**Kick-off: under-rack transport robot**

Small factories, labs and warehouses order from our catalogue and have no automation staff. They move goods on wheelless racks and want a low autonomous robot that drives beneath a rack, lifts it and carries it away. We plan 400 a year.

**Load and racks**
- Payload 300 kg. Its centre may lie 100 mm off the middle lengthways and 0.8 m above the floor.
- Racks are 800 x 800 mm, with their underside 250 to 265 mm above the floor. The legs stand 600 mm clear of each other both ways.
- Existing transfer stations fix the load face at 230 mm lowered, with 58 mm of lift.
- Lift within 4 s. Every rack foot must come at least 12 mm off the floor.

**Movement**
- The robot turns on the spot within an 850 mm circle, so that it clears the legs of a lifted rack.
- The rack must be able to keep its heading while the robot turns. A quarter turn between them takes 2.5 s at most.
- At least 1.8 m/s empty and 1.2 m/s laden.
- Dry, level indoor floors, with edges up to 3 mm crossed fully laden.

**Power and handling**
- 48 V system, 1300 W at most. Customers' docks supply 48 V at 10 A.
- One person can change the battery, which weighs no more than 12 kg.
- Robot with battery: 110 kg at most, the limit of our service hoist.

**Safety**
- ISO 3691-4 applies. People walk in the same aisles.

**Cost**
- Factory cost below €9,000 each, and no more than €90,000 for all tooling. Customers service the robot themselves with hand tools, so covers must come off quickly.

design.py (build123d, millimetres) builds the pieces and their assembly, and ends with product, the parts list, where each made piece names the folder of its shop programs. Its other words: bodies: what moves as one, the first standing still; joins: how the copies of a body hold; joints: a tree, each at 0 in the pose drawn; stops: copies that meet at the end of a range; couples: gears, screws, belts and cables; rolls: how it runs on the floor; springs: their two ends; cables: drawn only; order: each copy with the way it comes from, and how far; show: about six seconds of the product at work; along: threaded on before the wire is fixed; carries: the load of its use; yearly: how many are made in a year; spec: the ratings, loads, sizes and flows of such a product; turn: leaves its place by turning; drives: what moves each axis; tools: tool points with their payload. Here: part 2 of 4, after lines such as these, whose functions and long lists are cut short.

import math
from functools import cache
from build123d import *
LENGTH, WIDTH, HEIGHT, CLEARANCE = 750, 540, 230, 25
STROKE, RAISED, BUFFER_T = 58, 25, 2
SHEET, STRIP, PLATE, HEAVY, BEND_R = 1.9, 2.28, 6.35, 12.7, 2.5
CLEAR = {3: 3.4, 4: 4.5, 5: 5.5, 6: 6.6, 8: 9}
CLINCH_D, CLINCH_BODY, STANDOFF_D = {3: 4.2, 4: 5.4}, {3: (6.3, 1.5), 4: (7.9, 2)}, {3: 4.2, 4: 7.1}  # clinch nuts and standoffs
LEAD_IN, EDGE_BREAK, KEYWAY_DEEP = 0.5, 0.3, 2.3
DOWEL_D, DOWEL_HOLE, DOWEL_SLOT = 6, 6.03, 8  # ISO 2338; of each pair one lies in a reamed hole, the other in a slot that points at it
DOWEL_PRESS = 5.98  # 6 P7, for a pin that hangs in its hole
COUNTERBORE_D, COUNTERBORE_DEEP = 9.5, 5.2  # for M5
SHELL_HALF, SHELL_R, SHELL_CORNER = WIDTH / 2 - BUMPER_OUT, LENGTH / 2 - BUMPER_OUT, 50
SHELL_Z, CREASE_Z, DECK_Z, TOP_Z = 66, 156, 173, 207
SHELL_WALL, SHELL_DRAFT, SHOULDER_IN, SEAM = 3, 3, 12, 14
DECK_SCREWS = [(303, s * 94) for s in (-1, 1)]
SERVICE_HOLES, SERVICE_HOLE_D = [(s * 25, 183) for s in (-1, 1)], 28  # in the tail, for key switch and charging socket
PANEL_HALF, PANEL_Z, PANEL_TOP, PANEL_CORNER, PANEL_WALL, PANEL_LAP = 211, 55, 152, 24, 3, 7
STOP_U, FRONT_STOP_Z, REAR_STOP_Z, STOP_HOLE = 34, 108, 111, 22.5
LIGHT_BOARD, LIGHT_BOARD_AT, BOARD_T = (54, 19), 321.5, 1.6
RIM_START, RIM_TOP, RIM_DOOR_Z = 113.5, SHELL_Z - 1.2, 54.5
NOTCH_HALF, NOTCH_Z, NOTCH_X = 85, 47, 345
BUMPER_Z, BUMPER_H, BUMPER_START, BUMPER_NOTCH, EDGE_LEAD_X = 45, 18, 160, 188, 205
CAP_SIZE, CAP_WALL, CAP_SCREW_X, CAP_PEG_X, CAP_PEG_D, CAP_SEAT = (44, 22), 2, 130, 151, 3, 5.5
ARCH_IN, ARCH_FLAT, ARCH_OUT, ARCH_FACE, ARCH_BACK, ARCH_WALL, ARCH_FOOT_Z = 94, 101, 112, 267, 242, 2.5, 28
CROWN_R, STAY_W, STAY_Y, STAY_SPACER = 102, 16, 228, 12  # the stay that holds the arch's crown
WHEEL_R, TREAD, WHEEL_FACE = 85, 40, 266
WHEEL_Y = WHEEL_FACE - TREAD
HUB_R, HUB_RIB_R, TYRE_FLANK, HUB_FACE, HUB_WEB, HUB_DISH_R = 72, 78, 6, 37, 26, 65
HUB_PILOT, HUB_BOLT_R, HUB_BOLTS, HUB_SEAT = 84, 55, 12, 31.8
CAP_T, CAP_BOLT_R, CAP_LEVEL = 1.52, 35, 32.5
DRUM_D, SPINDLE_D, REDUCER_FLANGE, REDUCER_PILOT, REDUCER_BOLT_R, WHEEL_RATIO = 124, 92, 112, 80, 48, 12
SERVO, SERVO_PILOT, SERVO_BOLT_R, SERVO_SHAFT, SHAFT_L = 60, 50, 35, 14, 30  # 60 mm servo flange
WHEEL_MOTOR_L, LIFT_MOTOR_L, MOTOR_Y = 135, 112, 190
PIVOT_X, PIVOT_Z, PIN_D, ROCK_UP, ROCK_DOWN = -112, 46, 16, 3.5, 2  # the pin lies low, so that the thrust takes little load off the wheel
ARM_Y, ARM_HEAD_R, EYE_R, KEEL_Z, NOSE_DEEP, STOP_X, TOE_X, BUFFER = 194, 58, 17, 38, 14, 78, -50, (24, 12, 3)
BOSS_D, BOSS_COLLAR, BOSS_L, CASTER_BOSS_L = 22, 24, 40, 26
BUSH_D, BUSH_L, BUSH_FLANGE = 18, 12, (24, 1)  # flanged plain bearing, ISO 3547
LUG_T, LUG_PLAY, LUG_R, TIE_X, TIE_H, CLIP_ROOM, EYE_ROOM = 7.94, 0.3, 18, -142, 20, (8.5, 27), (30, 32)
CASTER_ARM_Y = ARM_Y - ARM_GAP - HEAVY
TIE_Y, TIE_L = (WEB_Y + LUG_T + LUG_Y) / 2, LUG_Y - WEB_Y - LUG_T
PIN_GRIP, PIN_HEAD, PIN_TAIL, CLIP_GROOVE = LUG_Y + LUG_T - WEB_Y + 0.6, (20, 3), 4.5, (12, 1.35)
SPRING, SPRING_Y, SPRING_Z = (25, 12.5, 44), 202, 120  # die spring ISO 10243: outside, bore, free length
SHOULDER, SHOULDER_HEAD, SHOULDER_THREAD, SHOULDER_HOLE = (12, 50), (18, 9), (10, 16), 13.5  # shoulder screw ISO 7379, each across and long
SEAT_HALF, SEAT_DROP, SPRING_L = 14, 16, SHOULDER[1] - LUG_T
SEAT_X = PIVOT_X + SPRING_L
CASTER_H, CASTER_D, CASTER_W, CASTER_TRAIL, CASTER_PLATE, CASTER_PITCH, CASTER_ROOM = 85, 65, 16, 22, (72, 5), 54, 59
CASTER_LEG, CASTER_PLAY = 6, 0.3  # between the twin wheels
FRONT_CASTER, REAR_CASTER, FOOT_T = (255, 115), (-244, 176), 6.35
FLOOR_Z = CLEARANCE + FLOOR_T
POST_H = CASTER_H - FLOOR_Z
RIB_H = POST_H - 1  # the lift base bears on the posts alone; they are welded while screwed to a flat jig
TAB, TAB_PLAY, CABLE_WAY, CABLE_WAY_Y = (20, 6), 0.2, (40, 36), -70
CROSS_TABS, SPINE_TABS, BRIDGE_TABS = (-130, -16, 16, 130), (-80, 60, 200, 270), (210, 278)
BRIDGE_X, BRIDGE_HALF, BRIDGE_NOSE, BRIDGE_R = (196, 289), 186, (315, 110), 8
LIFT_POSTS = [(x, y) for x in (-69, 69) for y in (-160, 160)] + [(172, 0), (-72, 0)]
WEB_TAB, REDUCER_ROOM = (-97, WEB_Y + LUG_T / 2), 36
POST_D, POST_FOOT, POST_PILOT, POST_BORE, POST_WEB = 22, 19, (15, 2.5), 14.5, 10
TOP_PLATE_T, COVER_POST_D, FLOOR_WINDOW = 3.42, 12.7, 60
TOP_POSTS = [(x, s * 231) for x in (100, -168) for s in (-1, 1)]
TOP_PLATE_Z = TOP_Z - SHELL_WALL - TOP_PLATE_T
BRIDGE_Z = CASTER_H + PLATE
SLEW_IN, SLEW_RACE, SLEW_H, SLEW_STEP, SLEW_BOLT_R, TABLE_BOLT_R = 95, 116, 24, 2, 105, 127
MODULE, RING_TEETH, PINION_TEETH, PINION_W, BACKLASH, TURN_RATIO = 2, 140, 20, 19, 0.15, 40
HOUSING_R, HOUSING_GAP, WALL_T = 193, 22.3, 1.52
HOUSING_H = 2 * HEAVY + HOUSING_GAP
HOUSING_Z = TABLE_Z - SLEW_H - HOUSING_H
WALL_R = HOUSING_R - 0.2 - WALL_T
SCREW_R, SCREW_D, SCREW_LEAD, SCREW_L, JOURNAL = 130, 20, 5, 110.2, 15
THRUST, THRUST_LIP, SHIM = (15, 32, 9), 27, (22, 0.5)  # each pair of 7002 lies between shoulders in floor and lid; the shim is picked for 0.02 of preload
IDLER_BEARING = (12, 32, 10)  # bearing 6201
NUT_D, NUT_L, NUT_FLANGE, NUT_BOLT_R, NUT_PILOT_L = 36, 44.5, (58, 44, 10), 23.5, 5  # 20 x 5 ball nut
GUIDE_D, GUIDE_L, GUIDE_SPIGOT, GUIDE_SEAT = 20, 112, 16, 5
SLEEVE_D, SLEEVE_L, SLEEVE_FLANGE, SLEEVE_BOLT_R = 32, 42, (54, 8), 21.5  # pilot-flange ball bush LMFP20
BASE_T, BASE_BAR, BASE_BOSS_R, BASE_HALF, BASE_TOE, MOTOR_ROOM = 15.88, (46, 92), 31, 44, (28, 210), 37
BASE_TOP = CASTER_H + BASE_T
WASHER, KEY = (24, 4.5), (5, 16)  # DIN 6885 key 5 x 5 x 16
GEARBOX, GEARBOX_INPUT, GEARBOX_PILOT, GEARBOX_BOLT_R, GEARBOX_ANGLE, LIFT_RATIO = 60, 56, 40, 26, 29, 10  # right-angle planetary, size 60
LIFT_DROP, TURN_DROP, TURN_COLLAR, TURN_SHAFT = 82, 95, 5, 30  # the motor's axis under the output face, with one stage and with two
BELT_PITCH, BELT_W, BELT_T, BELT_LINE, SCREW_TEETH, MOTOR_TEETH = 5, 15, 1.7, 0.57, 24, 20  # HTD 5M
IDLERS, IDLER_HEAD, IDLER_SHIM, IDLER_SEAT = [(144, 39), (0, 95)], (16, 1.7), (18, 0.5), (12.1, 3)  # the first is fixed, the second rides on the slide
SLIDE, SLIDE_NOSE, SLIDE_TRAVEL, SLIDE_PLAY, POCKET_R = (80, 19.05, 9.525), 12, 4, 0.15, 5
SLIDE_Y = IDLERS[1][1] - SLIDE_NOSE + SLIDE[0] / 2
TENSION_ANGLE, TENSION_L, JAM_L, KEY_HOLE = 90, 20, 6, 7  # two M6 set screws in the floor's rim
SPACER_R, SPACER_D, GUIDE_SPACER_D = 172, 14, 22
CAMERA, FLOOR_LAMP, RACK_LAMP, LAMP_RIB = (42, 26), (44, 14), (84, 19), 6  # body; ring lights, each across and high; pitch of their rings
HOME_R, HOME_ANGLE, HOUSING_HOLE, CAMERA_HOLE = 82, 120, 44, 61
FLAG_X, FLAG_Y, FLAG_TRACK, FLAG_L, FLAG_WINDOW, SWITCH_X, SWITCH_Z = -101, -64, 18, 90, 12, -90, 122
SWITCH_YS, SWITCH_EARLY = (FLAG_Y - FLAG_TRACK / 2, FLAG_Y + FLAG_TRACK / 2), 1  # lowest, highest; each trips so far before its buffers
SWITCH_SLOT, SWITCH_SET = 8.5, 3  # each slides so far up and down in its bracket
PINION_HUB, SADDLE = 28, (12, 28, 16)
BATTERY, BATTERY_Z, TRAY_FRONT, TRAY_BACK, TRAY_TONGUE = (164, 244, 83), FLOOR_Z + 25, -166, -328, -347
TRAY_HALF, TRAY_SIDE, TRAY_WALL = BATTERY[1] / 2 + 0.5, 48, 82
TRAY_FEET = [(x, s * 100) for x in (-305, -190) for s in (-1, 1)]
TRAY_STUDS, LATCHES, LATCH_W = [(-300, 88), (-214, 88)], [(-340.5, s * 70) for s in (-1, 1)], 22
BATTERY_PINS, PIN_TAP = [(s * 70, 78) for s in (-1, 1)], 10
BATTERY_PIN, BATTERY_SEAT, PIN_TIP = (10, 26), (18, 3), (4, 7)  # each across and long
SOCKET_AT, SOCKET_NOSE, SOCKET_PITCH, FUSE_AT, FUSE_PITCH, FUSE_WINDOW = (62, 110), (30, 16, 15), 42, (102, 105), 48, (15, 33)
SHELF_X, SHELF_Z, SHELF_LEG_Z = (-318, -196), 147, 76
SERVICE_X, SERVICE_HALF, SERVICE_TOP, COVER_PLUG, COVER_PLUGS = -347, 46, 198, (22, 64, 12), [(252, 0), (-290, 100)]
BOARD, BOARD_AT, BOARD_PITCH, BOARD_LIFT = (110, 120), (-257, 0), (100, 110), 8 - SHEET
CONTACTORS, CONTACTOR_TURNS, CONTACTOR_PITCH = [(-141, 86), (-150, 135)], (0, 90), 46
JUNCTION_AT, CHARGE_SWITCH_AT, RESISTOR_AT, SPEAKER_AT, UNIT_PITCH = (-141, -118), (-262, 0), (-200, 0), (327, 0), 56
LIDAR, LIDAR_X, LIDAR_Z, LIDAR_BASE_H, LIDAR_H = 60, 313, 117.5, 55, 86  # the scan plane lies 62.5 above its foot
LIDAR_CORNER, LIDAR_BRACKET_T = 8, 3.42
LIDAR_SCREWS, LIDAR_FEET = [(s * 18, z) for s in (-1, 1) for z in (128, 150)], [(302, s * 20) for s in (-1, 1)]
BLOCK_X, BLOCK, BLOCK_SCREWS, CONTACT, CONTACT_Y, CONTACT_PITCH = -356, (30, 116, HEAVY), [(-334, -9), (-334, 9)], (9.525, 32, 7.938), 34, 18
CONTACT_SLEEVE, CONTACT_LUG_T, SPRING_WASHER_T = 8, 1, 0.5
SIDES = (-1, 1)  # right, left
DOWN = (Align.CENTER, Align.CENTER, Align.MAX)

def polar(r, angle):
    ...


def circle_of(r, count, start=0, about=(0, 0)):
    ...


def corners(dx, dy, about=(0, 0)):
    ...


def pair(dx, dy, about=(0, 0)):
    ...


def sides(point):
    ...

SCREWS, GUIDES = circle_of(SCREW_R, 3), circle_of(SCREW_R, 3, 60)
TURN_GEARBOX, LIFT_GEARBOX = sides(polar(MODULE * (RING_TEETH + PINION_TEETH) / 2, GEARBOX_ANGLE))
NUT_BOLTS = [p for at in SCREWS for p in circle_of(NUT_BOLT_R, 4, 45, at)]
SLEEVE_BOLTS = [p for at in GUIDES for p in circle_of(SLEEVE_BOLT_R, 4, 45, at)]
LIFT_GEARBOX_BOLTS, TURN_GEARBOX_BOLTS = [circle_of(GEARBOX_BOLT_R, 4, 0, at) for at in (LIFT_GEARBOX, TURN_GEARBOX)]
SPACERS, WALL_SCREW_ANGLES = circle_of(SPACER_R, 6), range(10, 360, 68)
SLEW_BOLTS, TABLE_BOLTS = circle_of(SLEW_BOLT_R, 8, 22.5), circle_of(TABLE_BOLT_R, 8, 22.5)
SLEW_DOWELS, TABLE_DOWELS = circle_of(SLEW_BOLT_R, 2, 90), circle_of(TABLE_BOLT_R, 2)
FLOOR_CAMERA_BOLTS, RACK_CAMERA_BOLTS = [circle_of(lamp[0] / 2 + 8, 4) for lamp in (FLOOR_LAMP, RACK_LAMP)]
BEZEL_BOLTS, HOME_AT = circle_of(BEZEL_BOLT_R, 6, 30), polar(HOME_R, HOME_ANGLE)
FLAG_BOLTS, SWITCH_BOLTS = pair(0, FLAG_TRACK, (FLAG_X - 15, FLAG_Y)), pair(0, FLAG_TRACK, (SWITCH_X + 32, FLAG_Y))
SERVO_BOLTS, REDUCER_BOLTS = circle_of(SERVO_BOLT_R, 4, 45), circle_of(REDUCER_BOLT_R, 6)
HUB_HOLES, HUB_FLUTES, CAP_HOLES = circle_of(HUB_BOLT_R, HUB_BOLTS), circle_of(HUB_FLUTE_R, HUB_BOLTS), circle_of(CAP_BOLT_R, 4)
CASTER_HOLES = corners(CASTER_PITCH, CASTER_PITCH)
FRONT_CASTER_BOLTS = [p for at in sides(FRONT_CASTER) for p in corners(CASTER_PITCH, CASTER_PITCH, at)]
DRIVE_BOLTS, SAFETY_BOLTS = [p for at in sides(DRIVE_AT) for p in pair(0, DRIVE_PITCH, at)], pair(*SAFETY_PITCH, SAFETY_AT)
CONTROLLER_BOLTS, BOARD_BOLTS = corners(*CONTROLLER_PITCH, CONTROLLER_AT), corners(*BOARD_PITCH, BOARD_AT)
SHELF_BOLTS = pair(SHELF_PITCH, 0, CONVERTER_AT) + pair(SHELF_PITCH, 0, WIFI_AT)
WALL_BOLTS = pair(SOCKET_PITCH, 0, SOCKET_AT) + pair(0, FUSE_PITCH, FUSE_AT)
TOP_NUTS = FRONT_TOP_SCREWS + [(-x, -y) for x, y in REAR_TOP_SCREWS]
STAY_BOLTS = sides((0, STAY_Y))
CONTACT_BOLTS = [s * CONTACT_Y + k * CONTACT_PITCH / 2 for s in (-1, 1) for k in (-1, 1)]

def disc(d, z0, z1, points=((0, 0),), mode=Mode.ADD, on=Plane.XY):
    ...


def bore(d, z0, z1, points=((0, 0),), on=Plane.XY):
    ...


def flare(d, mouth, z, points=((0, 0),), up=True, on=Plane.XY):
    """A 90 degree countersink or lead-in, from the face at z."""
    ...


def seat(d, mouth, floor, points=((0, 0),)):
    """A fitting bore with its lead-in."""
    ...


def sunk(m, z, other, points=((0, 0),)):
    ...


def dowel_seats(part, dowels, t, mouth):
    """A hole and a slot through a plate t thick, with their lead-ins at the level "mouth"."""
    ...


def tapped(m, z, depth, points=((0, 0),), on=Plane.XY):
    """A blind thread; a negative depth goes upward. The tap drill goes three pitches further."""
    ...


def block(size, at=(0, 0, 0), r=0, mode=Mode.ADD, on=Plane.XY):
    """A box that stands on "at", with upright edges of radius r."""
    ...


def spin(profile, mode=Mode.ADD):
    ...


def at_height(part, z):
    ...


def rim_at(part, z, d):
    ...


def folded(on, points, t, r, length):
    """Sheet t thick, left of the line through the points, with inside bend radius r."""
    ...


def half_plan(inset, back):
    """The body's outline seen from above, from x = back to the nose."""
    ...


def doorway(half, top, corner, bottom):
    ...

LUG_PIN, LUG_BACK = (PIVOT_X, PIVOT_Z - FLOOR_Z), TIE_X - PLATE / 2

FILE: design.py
def lug(front, top, tab):
    """Carries one end of a pivot pin; its low tail takes the tie."""
    with BuildPart() as part:
        with BuildSketch() as outline:
            Polygon((LUG_BACK, 0), (front, 0), (front, top), (PIVOT_X - LUG_R / 2, top), (LUG_BACK, TIE_H + 2), align=None)
            fillet(outline.vertices().group_by(Axis.Y)[-1], 8)
            with Locations((tab, -TAB[1] / 2)):
                Rectangle(*TAB)
        extrude(amount=LUG_T)
        bore(PIN_D, 0, LUG_T, [LUG_PIN])
    return part.part


def make_post_web():
    """The inner lug. It leads the load of a rear lift post and of the rear rib straight to the pin."""
    return lug(LIFT_POSTS[0][0] - POST_D / 2, RIB_H, WEB_TAB[0])


def make_pivot_lug():
    """The outer lug. Reamer and pin reach it through a notch in the rim's end."""
    return lug(PIVOT_X + LUG_R, LUG_PIN[1] + LUG_R, PIVOT_X)


def make_lug_tie():
    """Joins the two lugs under the caster arm."""
    with BuildPart() as part:
        with BuildSketch():
            with Locations((0, TIE_H / 2)):
                Rectangle(TIE_L, TIE_H)
            with Locations((0, -TAB[1] / 2)):
                Rectangle(*TAB)
        extrude(amount=PLATE)
    return part.part


def make_caster_bridge():
    length, middle = BRIDGE_X[1] - BRIDGE_X[0], sum(BRIDGE_X) / 2
    with BuildPart() as part:
        folded(Plane.YZ.offset(BRIDGE_X[0]), [(BRIDGE_HALF, FLOOR_Z), (BRIDGE_HALF, BRIDGE_Z), (-BRIDGE_HALF, BRIDGE_Z), (-BRIDGE_HALF, FLOOR_Z)], PLATE, BRIDGE_R, length)
        block((2 * (BRIDGE_NOSE[0] - middle) - 40, 2 * BRIDGE_NOSE[1], PLATE), (middle + 20, 0, CASTER_H), 8)
        with Locations(*[(*p, FLOOR_Z) for x in BRIDGE_TABS for p in sides((x, BRIDGE_HALF - PLATE / 2))]):
            Box(TAB[0], PLATE, TAB[1], align=DOWN)
        bore(6, CASTER_H, BRIDGE_Z, FRONT_CASTER_BOLTS)
        bore(4, CASTER_H, BRIDGE_Z, CONTROLLER_BOLTS + SAFETY_BOLTS + LIDAR_FEET)
        bore(CLEAR[4], CASTER_H, BRIDGE_Z, DECK_SCREWS)
    return part.part


def make_lift_post():
    with BuildPart() as part:
        disc(POST_D, 0, POST_H)
        disc(POST_FOOT, -TAB[1], 0)
        disc(POST_PILOT[0], POST_H, POST_H + POST_PILOT[1])
        chamfer(at_height(part, -TAB[1]) + at_height(part, POST_H + POST_PILOT[1]), LEAD_IN)
        bore(POST_BORE, -TAB[1], POST_H - POST_WEB)
        bore(CLEAR[8], 0, POST_H + POST_PILOT[1])
    return part.part


RIM_HOLES = [(CAP_SCREW_X, BUMPER_Z, 4), (CAP_PEG_X, BUMPER_Z, CAP_PEG_D + 0.3),
             (EDGE_LEAD_X, BUMPER_Z, 7), (-PIVOT_X, PIVOT_Z, PIN_HEAD[0] + 1)]  # for the safety edge's lead; behind the cap, for the pivot pin
RIM_NOTCHES = [(math.degrees(math.asin(half / SHELL_R)), z0, z1) for half, z0, z1 in ((PANEL_HALF + 2, RIM_DOOR_Z, SHELL_Z), (NOTCH_HALF, CLEARANCE - 1, NOTCH_Z))]


def make_rim():
    with BuildPart() as part:
        with BuildSketch(Plane.XY.offset(CLEARANCE)):
            add(half_plan(0, RIM_START))
            add(half_plan(STRIP, 0), mode=Mode.SUBTRACT)
        extrude(amount=RIM_TOP - CLEARANCE)
        for reach, z0, z1 in RIM_NOTCHES:  # for the panel and the charging contacts
            with BuildSketch(Plane.XY.offset(z0)):
                Polygon((0, 0), polar(2 * SHELL_R, -reach), polar(2 * SHELL_R, reach), align=None)
            extrude(amount=z1 - z0, mode=Mode.SUBTRACT)
        chamfer([e for e in part.edges().filter_by(Plane.XY) if e.length > 2 * STRIP], EDGE_BREAK)  # brushed by hand
        for x, z, d in RIM_HOLES:
            bore(d, -SHELL_HALF, SHELL_HALF, [(x, z)], Plane.XZ)
    return part.part


# ---- Rockers
ARM_TAIL = (REAR_CASTER[0] - 15, REAR_CASTER[0] + CASTER_PLATE[0] / 2)
ARM_BOLTS, PIVOT = circle_of(REDUCER_BOLT_R, 6, 0, (0, WHEEL_R)), (PIVOT_X, PIVOT_Z)
ARM_SEATS = [(REDUCER_PILOT, (0, WHEEL_R)), (BOSS_D, PIVOT)]


def stop_face(x, level, angle):
    """The place on an arm that lies flat at x and this level once the arm has swung by the angle."""
    return Pos(PIVOT_X, 0, PIVOT_Z) * Rot(0, -angle, 0) * Pos(x - PIVOT_X, 0, level - PIVOT_Z)


NOSE, TOE = stop_face(STOP_X, CASTER_H - BUFFER[2], -ROCK_UP), stop_face(TOE_X, FLOOR_Z + BUFFER[2], ROCK_DOWN)


def beside(face, *points):
    return [(p.X, p.Z) for p in ((face * Pos(x, 0, z)).position for x, z in points)]


def make_rocker_arm():
    """Carries the reducer. Its nose stops under the lift base; the spring seat stands in its step."""
    tip, ledge, back, brow = BUFFER[0] / 2, SPRING_Z - SEAT_DROP, SEAT_X + LUG_T, SPRING_Z - SHOULDER_THREAD[0] / 2 - 2
    with BuildPart() as part:
        with BuildSketch():
            Polygon((PIVOT_X, KEEL_Z), (0, KEEL_Z), *beside(NOSE, (tip, -NOSE_DEEP), (tip, 0), (-STOP_X, 0)), (0, brow), (back, brow), (back, ledge),
                    (SEAT_X - 4, ledge), (PIVOT_X - 12, PIVOT_Z + 8), align=None)
            with Locations(PIVOT):
                Circle(EYE_R)
            with Locations((0, WHEEL_R)):
                Circle(ARM_HEAD_R)
        extrude(amount=HEAVY)
        for d, at in ARM_SEATS:
            seat(d, HEAVY, 0, [at])
        bore(CLEAR[6], 0, HEAVY, ARM_BOLTS)
    return part.part


def make_caster_arm():
    """Its tail stands on the caster's foot and passes over the tie; its horn takes the spring lug, and its toe stops on the floor plate."""
    sole, tip, horn = CASTER_H + FOOT_T, BUFFER[0] / 2, PIVOT_X - LUG_T
    ledge, top = SPRING_Z - SEAT_HALF, SPRING_Z + SEAT_HALF
    with BuildPart() as part:
        with BuildSketch() as outline:
            Polygon((ARM_TAIL[0], sole), (ARM_TAIL[1] + 8, sole), (TIE_X + 10, FLOOR_Z + TIE_H + 6), (PIVOT_X - 12, PIVOT_Z),
                    *beside(TOE, (PIVOT_X - TOE_X, 0), (tip, 0), (tip, NOSE_DEEP)), (PIVOT_X, PIVOT_Z + 2 * EYE_R), (PIVOT_X, ledge),
                    (horn, ledge), (horn, top), (horn - SEAT_HALF, top), (ARM_TAIL[0], sole + 12), align=None)
            fillet([outline.vertices().sort_by_distance(p)[0] for p in ((PIVOT_X, PIVOT_Z + 2 * EYE_R), (ARM_TAIL[0], sole + 12))], 8)
            with Locations(PIVOT):
                Circle(EYE_R)
        extrude(amount=HEAVY)
        seat(BOSS_D, HEAVY, 0, [PIVOT])
    return part.part


def make_spring_seat():
    """On the wheel's arm; the shoulder screw is tight in it."""
    with BuildPart() as part:
        extrude(doorway(SEAT_HALF, SEAT_HALF, SEAT_HALF - 2, -SEAT_DROP), amount=LUG_T)
        bore(SHOULDER_THREAD[0], 0, LUG_T)
    return part.part


def make_spring_lug():
    """On the caster arm; it slides along the screw's shoulder, and rests against its head while the robot is empty."""
    inner = CASTER_ARM_Y - SPRING_Y
    with BuildPart() as part:
        with BuildSketch() as outline:
            with Locations(((inner + SEAT_HALF) / 2, 0)):
                Rectangle(SEAT_HALF - inner, 2 * SEAT_HALF)
            fillet(outline.vertices().group_by(Axis.X)[-1], SEAT_HALF - 2)
        extrude(amount=LUG_T)
        bore(SHOULDER_HOLE, 0, LUG_T)
    return part.part


def make_rocker_foot():
    with BuildPart() as part:
        block((CASTER_PLATE[0], CASTER_PLATE[0], FOOT_T), r=9)
        bore(6, 0, FOOT_T, CASTER_HOLES)
    return part.part


def make_pivot_pin():
    """z = 0 is under the head; the groove takes a DIN 6799 clip."""
    end = PIN_GRIP + PIN_TAIL
    with BuildPart() as part:
        disc(PIN_HEAD[0], -PIN_HEAD[1], 0)
        disc(PIN_D - 0.03, 0, end)
        chamfer(at_height(part, end) + at_height(part, -PIN_HEAD[1]), 0.8)
        bore(PIN_D, PIN_GRIP, PIN_GRIP + CLIP_GROOVE[1])
        disc(CLIP_GROOVE[0], PIN_GRIP, PIN_GRIP + CLIP_GROOVE[1])
    return part.part


def boss(length):
    """Welded into its arm up to the collar, then reamed for the bushes; z = 0 is the collar's free end."""
    with BuildPart() as part:
        disc(BOSS_COLLAR, 0, length - HEAVY)
        disc(BOSS_D - 0.05, 0, length)
        chamfer(at_height(part, length), LEAD_IN)
        seat(BUSH_D, 0, length)
        flare(BUSH_D, BUSH_D + 2 * LEAD_IN, length)
    return part.part


def make_pivot_boss():
    return boss(BOSS_L)


def make_caster_boss():
    return boss(CASTER_BOSS_L)


def make_pivot_bush():
    """0.04 tight in the boss, its bore as it is once pressed in; z = 0 is under the flange."""
    end = BUSH_L - BUSH_FLANGE[1]
    with BuildPart() as part:
        disc(BUSH_FLANGE[0], -BUSH_FLANGE[1], 0)
        disc(BUSH_D + 0.04, 0, end)
        chamfer(at_height(part, end), 0.4)
        bore(PIN_D + 0.02, -BUSH_FLANGE[1], end)
        flare(PIN_D + 0.02, PIN_D + 2 * LEAD_IN, -BUSH_FLANGE[1], up=False)
    return part.part


def make_rocker_buffer():
    with BuildPart() as part:
        block(BUFFER, r=1)
    return part.part


# ---- Cover supports and brackets
def cover_post(length):
    with BuildPart() as part:
        disc(COVER_POST_D, 0, length)
        chamfer(part.edges().filter_by(GeomType.CIRCLE), LEAD_IN)
        tapped(4, length, 12)
        tapped(4, 0, -12)
    return part.part


def make_top_post():
    return cover_post(TOP_PLATE_Z - FLOOR_Z)


def make_deck_post():
    return cover_post(DECK_Z - SHELL_WALL - BRIDGE_Z)


def make_top_plate():
    half = SHELL_HALF - 22
    edge = [(234, 125), (170, half), (-212, half), (-262, 130)]
    with BuildPart() as part:
        with BuildSketch() as outline:
            Polygon(*edge, *[(x, -y) for x, y in edge[::-1]], align=None)
            fillet(outline.vertices(), 10)
            Circle(HOUSING_R + 4, mode=Mode.SUBTRACT)
        extrude(amount=TOP_PLATE_T)
        sunk(4, TOP_PLATE_T, 0, TOP_POSTS + STAY_BOLTS)
        bore(CLINCH_D[4], 0, TOP_PLATE_T, TOP_NUTS)
    return part.part


def make_arch_stay():
    crown = WHEEL_R + CROWN_R
    with BuildPart() as part:
        folded(Plane.YZ.offset(-STAY_W / 2), [(ARCH_BACK, crown - 7), (ARCH_BACK, TOP_PLATE_Z), (STAY_Y - 7, TOP_PLATE_Z)], SHEET, BEND_R, STAY_W)
        bore(CLINCH_D[4], TOP_PLATE_Z - SHEET, TOP_PLATE_Z, STAY_BOLTS[1:])
        bore(3.8, -ARCH_BACK, SHEET - ARCH_BACK, [(0, crown)], Plane.XZ)
    return part.part


LIDAR_BACK = LIDAR_X - LIDAR / 2 - LIDAR_BRACKET_T


def make_lidar_bracket():
    t = LIDAR_BRACKET_T
    with BuildPart() as part:
        folded(Plane.XZ.offset(-LIDAR / 2), [(LIDAR_BACK, CREASE_Z + 1), (LIDAR_BACK, BRIDGE_Z), (BRIDGE_NOSE[0] - 2, BRIDGE_Z)], t, 3.5, LIDAR)
        bore(CLEAR[4], BRIDGE_Z, BRIDGE_Z + t, LIDAR_FEET)
        bore(CLEAR[3], LIDAR_BACK, LIDAR_BACK + t, LIDAR_SCREWS, Plane.YZ)
    return part.part


def make_battery_tray():
    z, gap = BATTERY_Z - SHEET, BEND_R + SHEET + 2
    with BuildPart() as part:
        half = TRAY_HALF + SHEET
        folded(Plane.YZ.offset(TRAY_BACK), [(-half, z + TRAY_SIDE), (-half, z), (half, z), (half, z + TRAY_SIDE)], SHEET, BEND_R, TRAY_FRONT - gap - TRAY_BACK)
        folded(Plane.XZ.offset(gap - half), [(TRAY_BACK, z), (TRAY_FRONT, z), (TRAY_FRONT, z + TRAY_WALL)], SHEET, BEND_R, 2 * (half - gap))
        for _, y in LATCHES:
            block((2 * (TRAY_BACK - TRAY_TONGUE), LATCH_W, SHEET), (TRAY_BACK, y, z), 6)
        bore(STANDOFF_D[4], z, BATTERY_Z, TRAY_FEET)
        bore(CLINCH_D[4], z, BATTERY_Z, LATCHES)
        bore(4, -half, half, TRAY_STUDS, Plane.XZ)  # the studs' heads lie flush, so that the sides guide the battery
        bore(CLINCH_D[3], TRAY_FRONT - SHEET, TRAY_FRONT, WALL_BOLTS, Plane.YZ)
        bore(CLEAR[4], TRAY_FRONT - SHEET, TRAY_FRONT, BATTERY_PINS, Plane.YZ)
        for size, at in (((SOCKET_NOSE[0] + 3, SOCKET_NOSE[1] + 3), SOCKET_AT), (FUSE_WINDOW, FUSE_AT)):
            block((*size, SHEET), (*at, TRAY_FRONT - SHEET), 2, Mode.SUBTRACT, Plane.YZ)
    return part.part


def make_battery_pin():
    """Finds the battery before the socket does, and carries its front end; the collar is its seat."""
    (d, length), (tip, taper) = BATTERY_PIN, PIN_TIP
    with BuildPart() as part:
        spin([(0, 0), (d / 2, 0), (d / 2, length - taper), (tip / 2, length), (0, length)])
        disc(BATTERY_SEAT[0], 0, BATTERY_SEAT[1])
        tapped(4, 0, -PIN_TAP)
    return part.part


def make_shelf():
    """Its slotted legs drop over the tray's studs; the flange at its back carries key switch and charging socket."""
    half, top = TRAY_HALF + 2 * SHEET, SHELF_Z + SHEET
    with BuildPart() as part:
        folded(Plane.YZ.offset(SHELF_X[0]), [(half, SHELF_LEG_Z), (half, top), (-half, top), (-half, SHELF_LEG_Z)], SHEET, BEND_R, SHELF_X[1] - SHELF_X[0])
        folded(Plane.XZ.offset(-SERVICE_HALF), [(SERVICE_X, SERVICE_TOP), (SERVICE_X, SHELF_Z), (SHELF_X[0], SHELF_Z)], SHEET, BEND_R, 2 * SERVICE_HALF)
        bore(STANDOFF_D[3], SHELF_Z, top, BOARD_BOLTS)
        bore(CLINCH_D[4], SHELF_Z, top, SHELF_BOLTS)
        bore(STOP_HOLE, SERVICE_X, SERVICE_X + SHEET, SERVICE_HOLES, Plane.YZ)
        with BuildSketch(Plane.XZ) as slots:
            with Locations(*[(x, z - 10) for x, z in TRAY_STUDS]):
                SlotCenterToCenter(20, CLEAR[4], rotation=90)
        extrude(slots.sketch, amount=half, both=True, mode=Mode.SUBTRACT)
    return part.part


def make_safety_board():
    with BuildPart() as part:
        block((*BOARD, BOARD_T), r=3)
        bore(3.2, 0, BOARD_T, corners(*BOARD_PITCH))
    return part.part


def make_charging_block():
    """Only places the contacts: their screws clamp lug, brass sleeve and contact, metal on metal."""
    with BuildPart() as part:
        block(BLOCK, (BLOCK_X + BLOCK[0] / 2, 0, 0), 3)
        bore(CLEAR[4], 0, BLOCK[2], BLOCK_SCREWS)
        bore(CONTACT_SLEEVE + 0.1, BLOCK_X, BLOCK_X + BLOCK[0], [(y, BLOCK[2] / 2) for y in CONTACT_BOLTS], Plane.YZ)
    return part.part


def make_charging_contact():
    with BuildPart() as part:
        block((CONTACT[1], CONTACT[2], CONTACT[0]))
        bore(4, 0, CONTACT[0], pair(CONTACT_PITCH, 0))
    return part.part


# ---- Lift
def make_lift_base():
    bar, middle = BASE_BAR[1] - BASE_BAR[0], sum(BASE_BAR) / 2
    with BuildPart() as part:
        with BuildSketch() as outline:
            with Locations((-middle, 0), (middle, 0)):
                SlotCenterToCenter(2 * LIFT_POSTS[1][1] - 16, bar, rotation=90)
            with Locations((13, 0)):
                RectangleRounded(2 * LIFT_POSTS[4][0] + 4, 2 * BASE_HALF, 16)
            with Locations(*SCREWS[1:], *GUIDES[::2]):
                Circle(BASE_BOSS_R)
            with Locations(*sides((0, SCREWS[1][1]))):
                Rectangle(2 * MOTOR_ROOM, 2 * BASE_BOSS_R, mode=Mode.SUBTRACT)  # the wheel motors swing here
            fillet([v for v in outline.vertices() if BASE_HALF - 1 < abs(v.Y) < 145 and abs(v.X) < BASE_BAR[1] + 1 and min(abs(abs(v.X) - x) for x in BASE_BAR) < 0.01], 7)
            with Locations((STOP_X, 0)):
                RectangleRounded(BASE_TOE[0], 2 * BASE_TOE[1], 4)  # the rockers' upper stops
        extrude(amount=BASE_T)
        seat(NUT_D, BASE_T, 0, SCREWS)
        seat(SLEEVE_D, BASE_T, 0, GUIDES)
        bore(FLOOR_LAMP[0] + 1, 0, BASE_T)
        bore(8, 0, BASE_T, LIFT_POSTS)
        seat(POST_PILOT[0] + 0.5, 0, POST_PILOT[1] + 0.5, LIFT_POSTS)
        bore(6, 0, BASE_T, NUT_BOLTS)
        bore(5, 0, BASE_T, SLEEVE_BOLTS)
        tapped(4, BASE_T, 10, FLOOR_CAMERA_BOLTS + SWITCH_BOLTS)
    return part.part


def radial(angle):
    return Plane((0, 0, 0), (0, 0, 1), (*polar(1, angle), 0))


def gearbox_seat(at, bolts):
    bore(GEARBOX_PILOT, 0, HEAVY, [at])
    bore(CLEAR[5], 0, HEAVY, bolts)
    bore(COUNTERBORE_D, HEAVY - COUNTERBORE_DEEP, HEAVY, bolts)


def idler_seat(top, at):
    seat(IDLER_SEAT[0], top, top - IDLER_SEAT[1], [at])
    sunk(5, 0, top, [at])


def gearbox_notch():
    """Lets the turn gearbox up through the housing's floor."""
    with BuildSketch() as notch:
        with Locations(Pos(*TURN_GEARBOX) * Rot(0, 0, -GEARBOX_ANGLE) * Pos(GEARBOX / 2, 0)):
            SlotCenterToCenter(GEARBOX, GEARBOX + 3)
    return notch.sketch


POCKET = (SLIDE[1] + SLIDE_PLAY, SLIDE[0] + 2 * (SLIDE_TRAVEL + POCKET_R))
POCKET_END = SLIDE_Y + POCKET[1] / 2


def make_housing_floor():
    with BuildPart() as part:
        disc(2 * WALL_R - 0.2, 0, HEAVY)
        chamfer(at_height(part, HEAVY), LEAD_IN)
        bore(THRUST_LIP, 0, HEAVY, SCREWS)
        seat(THRUST[1], HEAVY, HEAVY - THRUST[2] - SHIM[1], SCREWS)
        seat(GUIDE_SPIGOT, HEAVY, 0, GUIDES)
        gearbox_seat(LIFT_GEARBOX, LIFT_GEARBOX_BOLTS)
        extrude(gearbox_notch(), amount=HEAVY, mode=Mode.SUBTRACT)
        bore(HOUSING_HOLE, 0, HEAVY)
        bore(6, 0, HEAVY, SPACERS)
        idler_seat(HEAVY, IDLERS[0])
        block((*POCKET, -SLIDE[2]), (0, SLIDE_Y, HEAVY), POCKET_R, Mode.SUBTRACT)
        bore(6, POCKET_END - 1, WALL_R, [(HEAVY / 2, 0)], radial(TENSION_ANGLE))
        bore(4, 0, HEAVY, FLAG_BOLTS)
        for angle in WALL_SCREW_ANGLES:
            tapped(4, WALL_R - 0.1, 10, [(HEAVY / 2, 0)], radial(angle))
    return part.part

def make_housing_lid():
    with BuildPart() as part:
        disc(2 * WALL_R - 0.2, 0, HEAVY)
        chamfer(at_height(part, HEAVY), LEAD_IN)
        bore(THRUST_LIP, 0, HEAVY, SCREWS + [LIFT_GEARBOX])
        seat(THRUST[1], 0, THRUST[2], SCREWS)
        seat(GUIDE_SPIGOT, 0, GUIDE_SEAT, GUIDES)
        sunk(6, HEAVY, 0, GUIDES + SPACERS)
        gearbox_seat(TURN_GEARBOX, TURN_GEARBOX_BOLTS)
        bore(CAMERA_HOLE, 0, HEAVY)
        bore(6, 0, HEAVY, SLEW_BOLTS)
        dowel_seats(part, SLEW_DOWELS, HEAVY, HEAVY)
        bore(4, 0, HEAVY, RACK_CAMERA_BOLTS)
        bore(8, 0, HEAVY, [HOME_AT])
    return part.part


WALL_H, WALL_SEAM = HOUSING_H + SLEW_H - 1.5, 0.3  # up to the table, so that it guards belt and gears
WALL_HOLES = [(angle, CLEAR[4]) for angle in WALL_SCREW_ANGLES] + [(TENSION_ANGLE, KEY_HOLE)]


def make_housing_wall():
    with BuildPart() as part:
        with BuildSketch(Plane.XZ):
            with Locations((WALL_R + WALL_T / 2, WALL_H / 2)):
                Rectangle(WALL_T, WALL_H)
        revolve(axis=Axis.Z, revolution_arc=360 - WALL_SEAM)
        for angle, d in WALL_HOLES:
            bore(d, WALL_R - 1, HOUSING_R, [(HEAVY / 2, 0)], radial(angle))
    return part.part


def spacer(d, hole):
    with BuildPart() as part:
        disc(d, 0, HOUSING_GAP)
        chamfer(part.edges().filter_by(GeomType.CIRCLE), LEAD_IN)
        bore(hole, 0, HOUSING_GAP)
    return part.part


def make_housing_spacer():
    return spacer(SPACER_D, CLEAR[6])


def make_guide_spacer():
    return spacer(GUIDE_SPACER_D, GUIDE_SPIGOT + 0.5)


GUIDE_TOP = HEAVY + HOUSING_GAP + GUIDE_SEAT - 0.3


def make_guide_post():
    with BuildPart() as part:
        disc(GUIDE_D - 0.02, -GUIDE_L, 0)
        disc(GUIDE_SPIGOT - 0.02, 0, GUIDE_TOP)
        chamfer(at_height(part, -GUIDE_L) + at_height(part, GUIDE_TOP), 1)
        tapped(6, GUIDE_TOP, 16)
    return part.part


def make_end_washer():
    with BuildPart() as part:
        disc(WASHER[0], 0, WASHER[1])
        chamfer(at_height(part, WASHER[1]), LEAD_IN)
        sunk(5, WASHER[1], 0)
    return part.part


IDLER_FOOT, IDLER_TOP, IDLER_TAP = 0.3 - IDLER_SEAT[1], IDLER_SHIM[1] + 2 * IDLER_BEARING[2], 16


def make_idler_pin():
    """Drawn down by a screw from below. It ends short of its seat's floor, so that its head clamps the inner rings."""
    with BuildPart() as part:
        disc(IDLER_BEARING[0] - 0.01, IDLER_FOOT, IDLER_TOP)
        chamfer(at_height(part, IDLER_FOOT), LEAD_IN)
        disc(IDLER_HEAD[0], IDLER_TOP, IDLER_TOP + IDLER_HEAD[1])
        tapped(5, IDLER_FOOT, -IDLER_TAP)
    return part.part


def make_idler_slide():
    """Lies in the floor's pocket; the lid, just over the pin's head, keeps it from tipping. A set screw pushes it, and a second one jams the first.
    With the table fully raised both are reached from the left side, over the shell, and nothing need come off: 0.2 N m gives the belt 150 N."""
    with BuildPart() as part:
        block(SLIDE, (SLIDE[0] / 2 - SLIDE_NOSE, 0, 0))
        idler_seat(SLIDE[2], (0, 0))
    return part.part


def gear_outline(teeth, start=0):
    """Involute teeth of 20 degrees, one of them centred on the angle start."""
    pitch = MODULE * teeth / 2
    base, root, tip = pitch * math.cos(math.radians(20)), pitch - 1.25 * MODULE, pitch + MODULE
    involute = lambda r: math.tan(math.acos(base / r)) - math.acos(base / r)
    half = lambda r: math.degrees((math.pi * MODULE - BACKLASH) / 4 / pitch + involute(pitch) - involute(max(r, base)))
    low = max(base, root)
    arc = lambda *spots: Edge.make_three_point_arc(*[polar(r, start + a) for r, a in spots])
    tooth = [arc(*[(r, s * half(r)) for r in (low, pitch, tip)]) for s in (-1, 1)]
    tooth += [arc((tip, -half(tip)), (tip, 0), (tip, half(tip))), arc((root, half(low)), (root, 180 / teeth), (root, 360 / teeth - half(low)))]
    if low > root:
        tooth += [Edge.make_line(*[polar(r, start + s * half(low)) for r in (root, low)]) for s in (-1, 1)]
    return Face(Wire([edge.rotate(Axis.Z, 360 * k / teeth) for k in range(teeth) for edge in tooth]))


PINION_Z, PINION_BORE_L, PINION_WELL = HEAVY + 3 - TURN_COLLAR, TURN_SHAFT - TURN_COLLAR, WASHER[0] + 0.5


def hub_keyway(d, length):
    with Locations((0, 0, 0)):
        Box(d / 2 + KEYWAY_DEEP, KEY[0], length, align=(Align.MIN, Align.CENTER, Align.MIN), mode=Mode.SUBTRACT)


def make_pinion_shaft():
    """Keyed on the turn gearbox's shaft, which alone bears it; z = 0 lies on that shaft's collar."""
    with BuildPart() as part:
        disc(PINION_HUB, 0, PINION_Z)
        chamfer(at_height(part, 0), LEAD_IN)
        extrude(Plane.XY.offset(PINION_Z) * gear_outline(PINION_TEETH), amount=PINION_W, dir=(0, 0, 1))
        seat(SERVO_SHAFT, 0, PINION_BORE_L)
        bore(PINION_WELL, PINION_BORE_L, PINION_Z + PINION_W)
        hub_keyway(SERVO_SHAFT, PINION_BORE_L)
    return part.part


def make_switch_flag():
    """Hangs from the housing, with a track for each switch: a window marks the lowest place, a shortened end the highest.
    Both switches see metal over all the stroke between."""
    lowest, highest = [SWITCH_Z - HOUSING_Z - lift for lift in (SWITCH_EARLY, STROKE - SWITCH_EARLY)]
    with BuildPart() as part:
        folded(Plane.XZ.offset(-FLAG_Y - FLAG_TRACK), [(FLAG_X, -FLAG_L), (FLAG_X, 0), (FLAG_X - 23, 0)], SHEET, BEND_R, 2 * FLAG_TRACK)
        bore(CLEAR[4], -SHEET, 0, FLAG_BOLTS)
        block((FLAG_WINDOW, FLAG_WINDOW, SHEET), (SWITCH_YS[0], lowest + FLAG_WINDOW / 2, FLAG_X - SHEET), 1, Mode.SUBTRACT, Plane.YZ)
        block((FLAG_TRACK, FLAG_WINDOW, SHEET), (SWITCH_YS[1], highest - FLAG_WINDOW / 2, FLAG_X - SHEET), 0, Mode.SUBTRACT, Plane.YZ)
    return part.part


def make_switch_bracket():
    """Each switch is set to its trip point in an upright slot, on the bench, and clamped there between its two nuts."""
    with BuildPart() as part:
        folded(Plane.XZ.offset(-FLAG_Y - FLAG_TRACK), [(SWITCH_X, SWITCH_Z + SWITCH_SET + 9), (SWITCH_X, BASE_TOP), (SWITCH_X + 40, BASE_TOP)], SHEET, BEND_R, 2 * FLAG_TRACK)
        bore(CLEAR[4], BASE_TOP, BASE_TOP + SHEET, SWITCH_BOLTS)
        with BuildSketch(Plane.YZ.offset(SWITCH_X)) as slots:
            with Locations(*[(y, SWITCH_Z) for y in SWITCH_YS]):
                SlotCenterToCenter(2 * SWITCH_SET, SWITCH_SLOT, rotation=90)
        extrude(slots.sketch, amount=SHEET, mode=Mode.SUBTRACT)
    return part.part


# ---- Bought drive units
def shaft_keyway(d, z):
    with BuildSketch(Plane.YZ.offset(d / 2 - 3)) as slot:
        with Locations((0, z)):
            SlotOverall(KEY[1], KEY[0], rotation=90)
    extrude(slot.sketch, amount=4, mode=Mode.SUBTRACT)


def make_key():
    with BuildPart() as part:
        with BuildSketch(Plane.YZ):
            SlotOverall(KEY[1], KEY[0], rotation=90)
        extrude(amount=KEY[0])
    return part.part


def servo_case(length):
    """Flange on z = 0; behind it stator, brake and encoder, and the plugs for power and feedback."""
    with BuildPart() as part:
        block((SERVO, SERVO, 8), (0, 0, -8), 6)
        for z0, z1, size in ((-8, 52 - length, SERVO), (52 - length, 24 - length, SERVO - 2), (24 - length, -length, SERVO - 5)):
            with BuildSketch(Plane.XY.offset(z1)) as section:
                Rectangle(size, size)
                chamfer(section.vertices(), size - 43)
            extrude(amount=z0 - z1)
        disc(SERVO_PILOT - 0.02, 0, 3)
        block((14, 30, 24), (SERVO / 2 + 4, 0, 3 - length), 3)
        bore(CLEAR[5], -8, 0, SERVO_BOLTS)
        bore(15.1, 6 - length, 3)
        for d, z0, z1 in ((31, -16, 56 - length), (45, 42 - length, 36 - length), (37, 16 - length, 11 - length)):
            bore(d, z0, z1)
    return part.part


def servo_rotor(length):
    """Keyed shaft, magnets, brake disc and encoder disc."""
    with BuildPart() as part:
        disc(15, 7 - length, 3)
        disc(SERVO_SHAFT, 3, SHAFT_L)
        chamfer(at_height(part, SHAFT_L), LEAD_IN)
        block((4, KEY[0], 20), (SERVO_SHAFT / 2, 0, SHAFT_L - 22))
        for d, z0, z1 in ((30, -16.5, 56.5 - length), (44, 41.5 - length, 36.5 - length), (36, 15 - length, 12 - length)):
            disc(d, z0, z1)
    return part.part


def make_wheel_motor():
    return servo_case(WHEEL_MOTOR_L)


def make_wheel_motor_rotor():
    return servo_rotor(WHEEL_MOTOR_L)


def make_lift_motor():
    return servo_case(LIFT_MOTOR_L)


def make_lift_motor_rotor():
    return servo_rotor(LIFT_MOTOR_L)


def reducer_input(length):
    """Keyed clamp hub and sun shaft; z = 0 is the motor's flange."""
    with BuildPart() as part:
        disc(24, 4, SHAFT_L + 2)
        disc(12, SHAFT_L, length)
        bore(SERVO_SHAFT, 0, SHAFT_L + 0.5)
        hub_keyway(SERVO_SHAFT, SHAFT_L)
    return part.part


REDUCER_FACE, SPINDLE_END = ARM_Y + HEAVY - WHEEL_Y, HUB_WEB - 6


def make_wheel_reducer():
    """The fixed spindle with its flange and motor adapter."""
    back = MOTOR_Y - WHEEL_Y
    with BuildPart() as part:
        disc(REDUCER_PILOT - 0.03, back, REDUCER_FACE)
        chamfer(at_height(part, back), 1)
        disc(REDUCER_FLANGE, REDUCER_FACE, REDUCER_FACE + 12)
        disc(SPINDLE_D - 0.2, REDUCER_FACE, SPINDLE_END - 0.2)
        bore(SERVO_PILOT, back, back + 3.5)
        bore(24.2, back, back + SHAFT_L + 2.5)
        bore(12.2, back, SPINDLE_END)
        bore(5, back, back + 12, SERVO_BOLTS)
        bore(6, REDUCER_FACE, REDUCER_FACE + 11, REDUCER_BOLTS)
    return part.part


def make_wheel_reducer_input():
    return reducer_input(WHEEL_Y + SPINDLE_END - MOTOR_Y - 0.5)


def make_wheel_reducer_drum():
    with BuildPart() as part:
        disc(DRUM_D, -2, HUB_WEB)
        disc(HUB_PILOT - 0.04, HUB_WEB, CAP_LEVEL)
        chamfer(at_height(part, CAP_LEVEL) + rim_at(part, HUB_WEB, DRUM_D), LEAD_IN)
        bore(SPINDLE_D, -2, SPINDLE_END)
        bore(5, HUB_WEB, HUB_WEB - 13, HUB_HOLES)
        bore(4, CAP_LEVEL, CAP_LEVEL - 9, CAP_HOLES)
    return part.part


def motor_flange(drop):
    return Plane((0, GEARBOX_INPUT, -drop), (1, 0, 0), (0, -1, 0))


def gearbox(drop):
    """Right-angle planetary: output face on z = 0, motor flange toward +y."""
    flange = motor_flange(drop)
    with BuildPart() as part:
        disc(GEARBOX - 0.5, 0, -drop)
        disc(GEARBOX_PILOT - 0.03, 0, 3)
        block((GEARBOX, GEARBOX, GEARBOX_INPUT + GEARBOX / 2), r=4, on=flange)
        bore(20.2, 3, -drop)
        bore(SERVO_PILOT, 0, 3.5, on=flange)
        bore(24.2, 0, GEARBOX_INPUT + 1, on=flange)
        bore(32.2, 7.9, 15.1, on=flange)
        bore(5, 0, 12, SERVO_BOLTS, flange)
        bore(5, 0, -11, circle_of(GEARBOX_BOLT_R, 4))
    return part.part


def make_lift_gearbox():
    return gearbox(LIFT_DROP)


def make_turn_gearbox():
    return gearbox(TURN_DROP)


def make_gearbox_input():
    with BuildPart() as part:
        disc(32, 8, 15)
        bore(24, 8, 15)
        add(reducer_input(GEARBOX_INPUT - 11))
        spin([(0, GEARBOX_INPUT - 12), (12, GEARBOX_INPUT - 12), (0, GEARBOX_INPUT)])
    return part.part


def gearbox_output(drop, collar, hub_end):
    """The shaft ends short of its hub, so that the end washer clamps the hub."""
    top = hub_end - 0.2
    with BuildPart() as part:
        spin([(0, 0.3 - drop), (10, 10.3 - drop), (10, collar), (0, collar)])
        disc(SERVO_SHAFT, collar, top)
        chamfer(at_height(part, top), LEAD_IN)
        shaft_keyway(SERVO_SHAFT, (collar + hub_end) / 2)
        bore(5, top, top - 12)
    return part.part


def make_lift_gearbox_output():
    return gearbox_output(LIFT_DROP, HEAVY, HEAVY + HOUSING_GAP)


def make_turn_gearbox_output():
    return gearbox_output(TURN_DROP, TURN_COLLAR, TURN_SHAFT)


SCREW_TOP = 2 * THRUST[2] + HOUSING_GAP - 0.2


def make_ball_screw():
    """z = 0 is the shoulder under the lower bearing."""
    with BuildPart() as part:
        disc(SCREW_D, -SCREW_L, 0)
        disc(JOURNAL, 0, SCREW_TOP)
        chamfer(at_height(part, SCREW_TOP) + at_height(part, -SCREW_L), LEAD_IN)
        shaft_keyway(JOURNAL, THRUST[2] + HOUSING_GAP / 2)
        bore(5, SCREW_TOP, SCREW_TOP - 11)
        bore(5, -SCREW_L, 11 - SCREW_L)
    return part.part


def make_ball_nut():
    with BuildPart() as part:
        with BuildSketch():
            Circle(NUT_FLANGE[0] / 2)
            Rectangle(NUT_FLANGE[0] + 1, NUT_FLANGE[1], mode=Mode.INTERSECT)
        extrude(amount=NUT_FLANGE[2])
        disc(NUT_D - 0.02, -NUT_PILOT_L, NUT_L)  # the ground pilot under the flange centres it in the base
        chamfer(at_height(part, NUT_L) + at_height(part, -NUT_PILOT_L), LEAD_IN)
        bore(WASHER[0] + 6, -NUT_PILOT_L, 0)
        bore(SCREW_D + 0.06, 0, NUT_L)
        bore(CLEAR[6], 0, NUT_FLANGE[2], circle_of(NUT_BOLT_R, 4, 45))
    return part.part


def make_ball_bush():
    with BuildPart() as part:
        disc(SLEEVE_D - 0.02, -SLEEVE_FLANGE[1], SLEEVE_L - SLEEVE_FLANGE[1])
        disc(SLEEVE_FLANGE[0], 0, SLEEVE_FLANGE[1])
        seat(GUIDE_D + 0.02, SLEEVE_L - SLEEVE_FLANGE[1], -SLEEVE_FLANGE[1])
        bore(CLEAR[5], 0, SLEEVE_FLANGE[1], circle_of(SLEEVE_BOLT_R, 4, 45))
    return part.part


def bearing_ring(sizes, outer):
    d, od, width = sizes
    split_d = d + 0.32 * (od - d)
    with BuildPart() as part:
        disc(od if outer else split_d, 0, width)
        if outer:
            chamfer(part.edges().filter_by(GeomType.CIRCLE), 0.3)
            bore(od - 0.32 * (od - d), 0, 0.4)
            bore(od - 0.32 * (od - d), width - 0.4, width)
        bore(split_d + 0.1 if outer else d, 0, width)
    return part.part


def pulley_r(teeth):
    return teeth * BELT_PITCH / 2 / math.pi - BELT_LINE


def pulley(teeth, hole):
    r, boss = pulley_r(teeth), 1.4
    with BuildPart() as part:
        disc(2 * r, boss, HOUSING_GAP - boss)
        bore(3.05, boss, HOUSING_GAP - boss, circle_of(r - 0.65, teeth))
        for z in (boss, HOUSING_GAP - boss - 1):
            disc(2 * r + 5, z, z + 1)
        disc(20, 0, HOUSING_GAP)
        seat(hole, 0, HOUSING_GAP)
        hub_keyway(hole, HOUSING_GAP)
    return part.part


def make_screw_pulley():
    return pulley(SCREW_TEETH, JOURNAL)


def make_motor_pulley():
    return pulley(MOTOR_TEETH, SERVO_SHAFT)


def belt_line(out):
    """The closed line that lies "out" beyond the belt's toothed side; idlers run on its back."""
    idler = -IDLER_BEARING[1] / 2 - BELT_T
    wheels = [(at, pulley_r(SCREW_TEETH)) for at in SCREWS[1:] + SCREWS[:1]] + [(IDLERS[0], idler), (LIFT_GEARBOX, pulley_r(MOTOR_TEETH)), (IDLERS[1], idler)]
    spans = []
    for (a, ra), (b, rb) in zip(wheels, wheels[1:] + wheels[:1]):
        way = Vector(b) - Vector(a)
        normal = Vector(polar(1, math.degrees(math.atan2(way.Y, way.X) - math.acos((ra - rb) / way.length))))
        spans.append((Vector(a) + normal * (ra + out), Vector(b) + normal * (rb + out)))
    with BuildLine() as line:
        for (p, q), (following, _) in zip(spans, spans[1:] + spans[:1]):
            Line(p, q)
            TangentArc(q, following, tangent=q - p)
    return line.wire()


def make_belt():
    with BuildPart() as part:
        with BuildSketch():
            add(Face(belt_line(BELT_T), [belt_line(0)]))
        extrude(amount=BELT_W, dir=(0, 0, 1))
    return part.part


def race(out):
    mid = SLEW_H / 2
    return [(SLEW_RACE + out, mid - 4), (SLEW_RACE + out + 4, mid), (SLEW_RACE + out, mid + 4)]


def make_slewing_ring():
    top = SLEW_H - SLEW_STEP
    with BuildPart() as part:
        spin([(SLEW_IN, 0), (SLEW_RACE, 0), *race(0), (SLEW_RACE, top), (SLEW_IN, top)])
        bore(CLEAR[6], 0, top, SLEW_BOLTS)
        bore(11, top - 6.5, top, SLEW_BOLTS)
        bore(DOWEL_PRESS, 0, 9, SLEW_DOWELS)
    return part.part


def make_ring_gear():
    body = MODULE * (RING_TEETH - 4) / 2
    with BuildPart() as part:
        spin([(body, SLEW_STEP), (SLEW_RACE + 0.15, SLEW_STEP), *race(0.15), (SLEW_RACE + 0.15, SLEW_H), (body, SLEW_H)])
        bore(6, SLEW_H, SLEW_H - 15, TABLE_BOLTS)
        bore(DOWEL_D, SLEW_H, SLEW_H - 9, TABLE_DOWELS)
        teeth = Face(gear_outline(RING_TEETH, -GEARBOX_ANGLE).outer_wire(), [Wire.make_circle(body)])
        extrude(Plane.XY.offset(SLEW_STEP) * teeth, amount=SLEW_H - SLEW_STEP - 1, dir=(0, 0, 1))
    return part.part


CASTER_AXLE, CASTER_TRACK = CASTER_D / 2 - CASTER_H, CASTER_LEG + 2 * CASTER_PLAY + CASTER_W


def make_caster_plate():
    """z = 0 is the mounting face."""
    t = CASTER_PLATE[1]
    with BuildPart() as part:
        block((CASTER_PLATE[0], CASTER_PLATE[0], t), (0, 0, -t), 9)
        disc(52, -t, -t - 3)
        disc(14, -t, -t - 11)
        disc(24, -t - 11, -t - 13)
        bore(CLEAR[6], -t, 0, CASTER_HOLES)
    return part.part


def make_caster_fork():
    top, end = -CASTER_PLATE[1] - 3.05, (CASTER_TRACK + CASTER_W) / 2 - CASTER_PLAY
    with BuildPart() as part:
        disc(56, top, top - 7.9)
        with BuildSketch(Plane.XZ) as leg:
            Polygon((-26, top - 6), (-CASTER_TRAIL - 11, CASTER_AXLE - 9), (-CASTER_TRAIL + 8, CASTER_AXLE - 9), (26, top - 6), align=None)
            fillet(leg.vertices().group_by(Axis.Y)[0], 6)
        extrude(amount=CASTER_LEG / 2, both=True)
        for d, y0, y1 in ((10, -end, end), (15, -end, 2 - end), (15, end - 2, end)):
            disc(d, y0, y1, [(-CASTER_TRAIL, CASTER_AXLE)], on=Plane.XZ)
        bore(14.1, top, top - 8)
        bore(24.4, top - 7.9, top - 10.2)
    return part.part


def make_caster_wheel():
    with BuildPart() as part:
        disc(CASTER_D, -CASTER_W / 2, CASTER_W / 2)
        fillet(part.edges().filter_by(GeomType.CIRCLE), 4)
        for s in SIDES:
            bore(18, s * (CASTER_W / 2 - 2.5), s * CASTER_W / 2)
        bore(10.1, -CASTER_W, CASTER_W)
    return part.part


def make_lidar_base():
    with BuildPart() as part:
        block((LIDAR, LIDAR, LIDAR_BASE_H), r=LIDAR_CORNER)
        chamfer(at_height(part, LIDAR_BASE_H), 2)
        disc(12, LIDAR / 2, LIDAR / 2 + 6, [(0, 11), (0, 28.5)], on=Plane.XZ)  # M12 sockets: Ethernet; supply, safety outputs and choice of field
        bore(3, -LIDAR / 2, 7 - LIDAR / 2, [(y, z - LIDAR_Z) for y, z in LIDAR_SCREWS], Plane.YZ)
    return part.part


def make_lidar_hood():
    with BuildPart() as part:
        spin([(0, LIDAR_BASE_H), (27.5, LIDAR_BASE_H), (27.5, LIDAR_BASE_H + 4), (25.5, LIDAR_BASE_H + 5), (23, LIDAR_H), (0, LIDAR_H)])
        fillet(at_height(part, LIDAR_H), 3)
    return part.part


def make_stop_switch():
    """For a 22 mm panel hole; z = 0 is the panel's face. Drawn with its guard, which is open at both sides for the fingers."""
    with BuildPart() as part:
        disc(38, 0, 16)
        bore(33, 3, 16)
        with BuildSketch(Plane.YZ) as finger_way:
            Polygon((-7, 3), (7, 3), (12, 16), (-12, 16), align=None)
        extrude(finger_way.sketch, amount=20, both=True, mode=Mode.SUBTRACT)
        disc(22, 0, -16)
        disc(20, -16, -30)
        bore(12, -4, 3)
    return part.part


def make_stop_knob():
    with BuildPart() as part:
        disc(12, -4, 9)
        disc(29, 9, 20)
        fillet(at_height(part, 20), 4)
        bore(4, 9, 20, circle_of(15.5, 8))
    return part.part


def make_push_button():
    with BuildPart() as part:
        disc(19, 0, 3)
        chamfer(at_height(part, 3), 1)
        bore(14, 2, 3)
        disc(12, 2, 5)
        disc(16, 0, -12)
        disc(13, -12, -20)
    return part.part


def service_fitting():
    """Starts a fitting for a 22 mm hole in the shelf's flange; its bezel reaches through the shell."""
    disc(SERVICE_HOLE_D - 2, 0, 10)
    disc(22, 0, -12)
    disc(20, -12, -26)


def make_key_switch():
    with BuildPart() as part:
        service_fitting()
        bore(16, 9, 10)
        block((2, 9, 6), (0, 0, 3), mode=Mode.SUBTRACT)
    return part.part


def make_charging_socket():
    with BuildPart() as part:
        service_fitting()
        bore(18, 7, 10)
        bore(3.5, -5, 7, circle_of(5, 3, 90))
    return part.part


def make_cover_plug():
    with BuildPart() as part:
        block(COVER_PLUG, r=2)
    return part.part


def make_contact_lug():
    with BuildPart() as part:
        with BuildSketch():
            SlotCenterToCenter(CONTACT_PITCH, 10)
        extrude(amount=CONTACT_LUG_T)
        disc(6, 0, 8)
        bore(4.3, 0, CONTACT_LUG_T, pair(CONTACT_PITCH, 0))
    return part.part


def ring_nut(d, across, height):
    with BuildPart() as part:
        with BuildSketch():
            RegularPolygon(across / 2, 6, major_radius=False)
            Circle(d / 2, mode=Mode.SUBTRACT)
        extrude(amount=height)
    return part.part


def code_camera(lamp, holes):
    """Lens and ring light above the flange, whose underside is z = 0."""
    with BuildPart() as part:
        disc(lamp[0] + 28, 0, 3)
        block((CAMERA[0], CAMERA[0], CAMERA[1]), (0, 0, -CAMERA[1]), 4)
        disc(lamp[0], 0, 3 + lamp[1])
        flare(12, 18, 3 + lamp[1])
        for r in range(2 * LAMP_RIB, lamp[0] // 2 - 2, LAMP_RIB):  # the diffuser's rings
            spin([(r - 1, 3 + lamp[1]), (r, 2 + lamp[1]), (r + 1, 3 + lamp[1])], Mode.SUBTRACT)
        bore(CLEAR[4], 0, 3, holes)
    return part.part


def make_proximity_switch():
    """M8 x 1; the sensing face is z = 0."""
    with BuildPart() as part:
        disc(8, 0, -26)
        chamfer(at_height(part, 0), 0.6)
    return part.part


def make_battery():
    depth, width, height = BATTERY
    front = TRAY_FRONT - SHEET - BATTERY_SEAT[1]
    pins, pocket = [(y, z - BATTERY_Z) for y, z in BATTERY_PINS], (SOCKET_AT[0], SOCKET_AT[1] - BATTERY_Z)
    with BuildPart() as part:
        block(BATTERY, (front - depth / 2, 0, 0), 6)
        chamfer(part.edges().filter_by(Plane.XY), 3)
        for x, y in LATCHES:
            block((28, LATCH_W, 3), (x + 8, y, 0), 4)
        bore(5, 0, 3, LATCHES)
        block((110, 50, -8), (0, height - 38, front - depth), 8, on=Plane.YZ)  # the handle, folded down; swung out it leaves 94 x 40 for the hand
        block((94, 50, -8), (0, height - 30, front - depth), 4, Mode.SUBTRACT, Plane.YZ)
        bore(BATTERY_PIN[0] + 0.6, front, front - BATTERY_PIN[1], pins, Plane.YZ)
        flare(BATTERY_PIN[0] + 0.6, BATTERY_PIN[0] + 3, front, pins, on=Plane.YZ)
        block((SOCKET_NOSE[0] + 0.4, SOCKET_NOSE[1] + 0.4, -SOCKET_NOSE[2]), (*pocket, front), 2, Mode.SUBTRACT, Plane.YZ)
    return part.part


def cased(size, foot, holes, hole=CLEAR[4], r=3):
    """Starts a unit: a case on a mounting foot."""
    block(foot, r=r)
    block(size, r=r)
    bore(hole, 0, foot[2], holes)


def make_battery_socket():
    """Its nose floats by 1.5 in its flange."""
    with BuildPart() as part:
        cased((30, 18, 14), (52, 24, 4), pair(SOCKET_PITCH, 0), CLEAR[3])
        block(SOCKET_NOSE, (0, 0, -SOCKET_NOSE[2]), 3)
        chamfer(at_height(part, -SOCKET_NOSE[2]), 2)
    return part.part


def make_fuse_holder():
    """The fuses look through the tray's wall: they are changed through the hatch, with the battery out."""
    with BuildPart() as part:
        cased((20, 38, 18), (20, 58, 4), pair(0, FUSE_PITCH), CLEAR[3])
        with GridLocations(0, 11, 1, 3):
            Box(FUSE_WINDOW[0] - 2, 8, 3.5, align=DOWN)
    return part.part


def make_contactor():
    with BuildPart() as part:
        cased((36, 36, 32), (30, 56, 2), pair(0, CONTACTOR_PITCH), r=12)
        disc(8, 32, 38, pair(0, 18))
    return part.part


def make_junction_block():
    with BuildPart() as part:
        cased((34, 44, 26), (34, 68, 2), pair(0, UNIT_PITCH))
        block((3, 44, 6), (0, 0, 26))
    return part.part
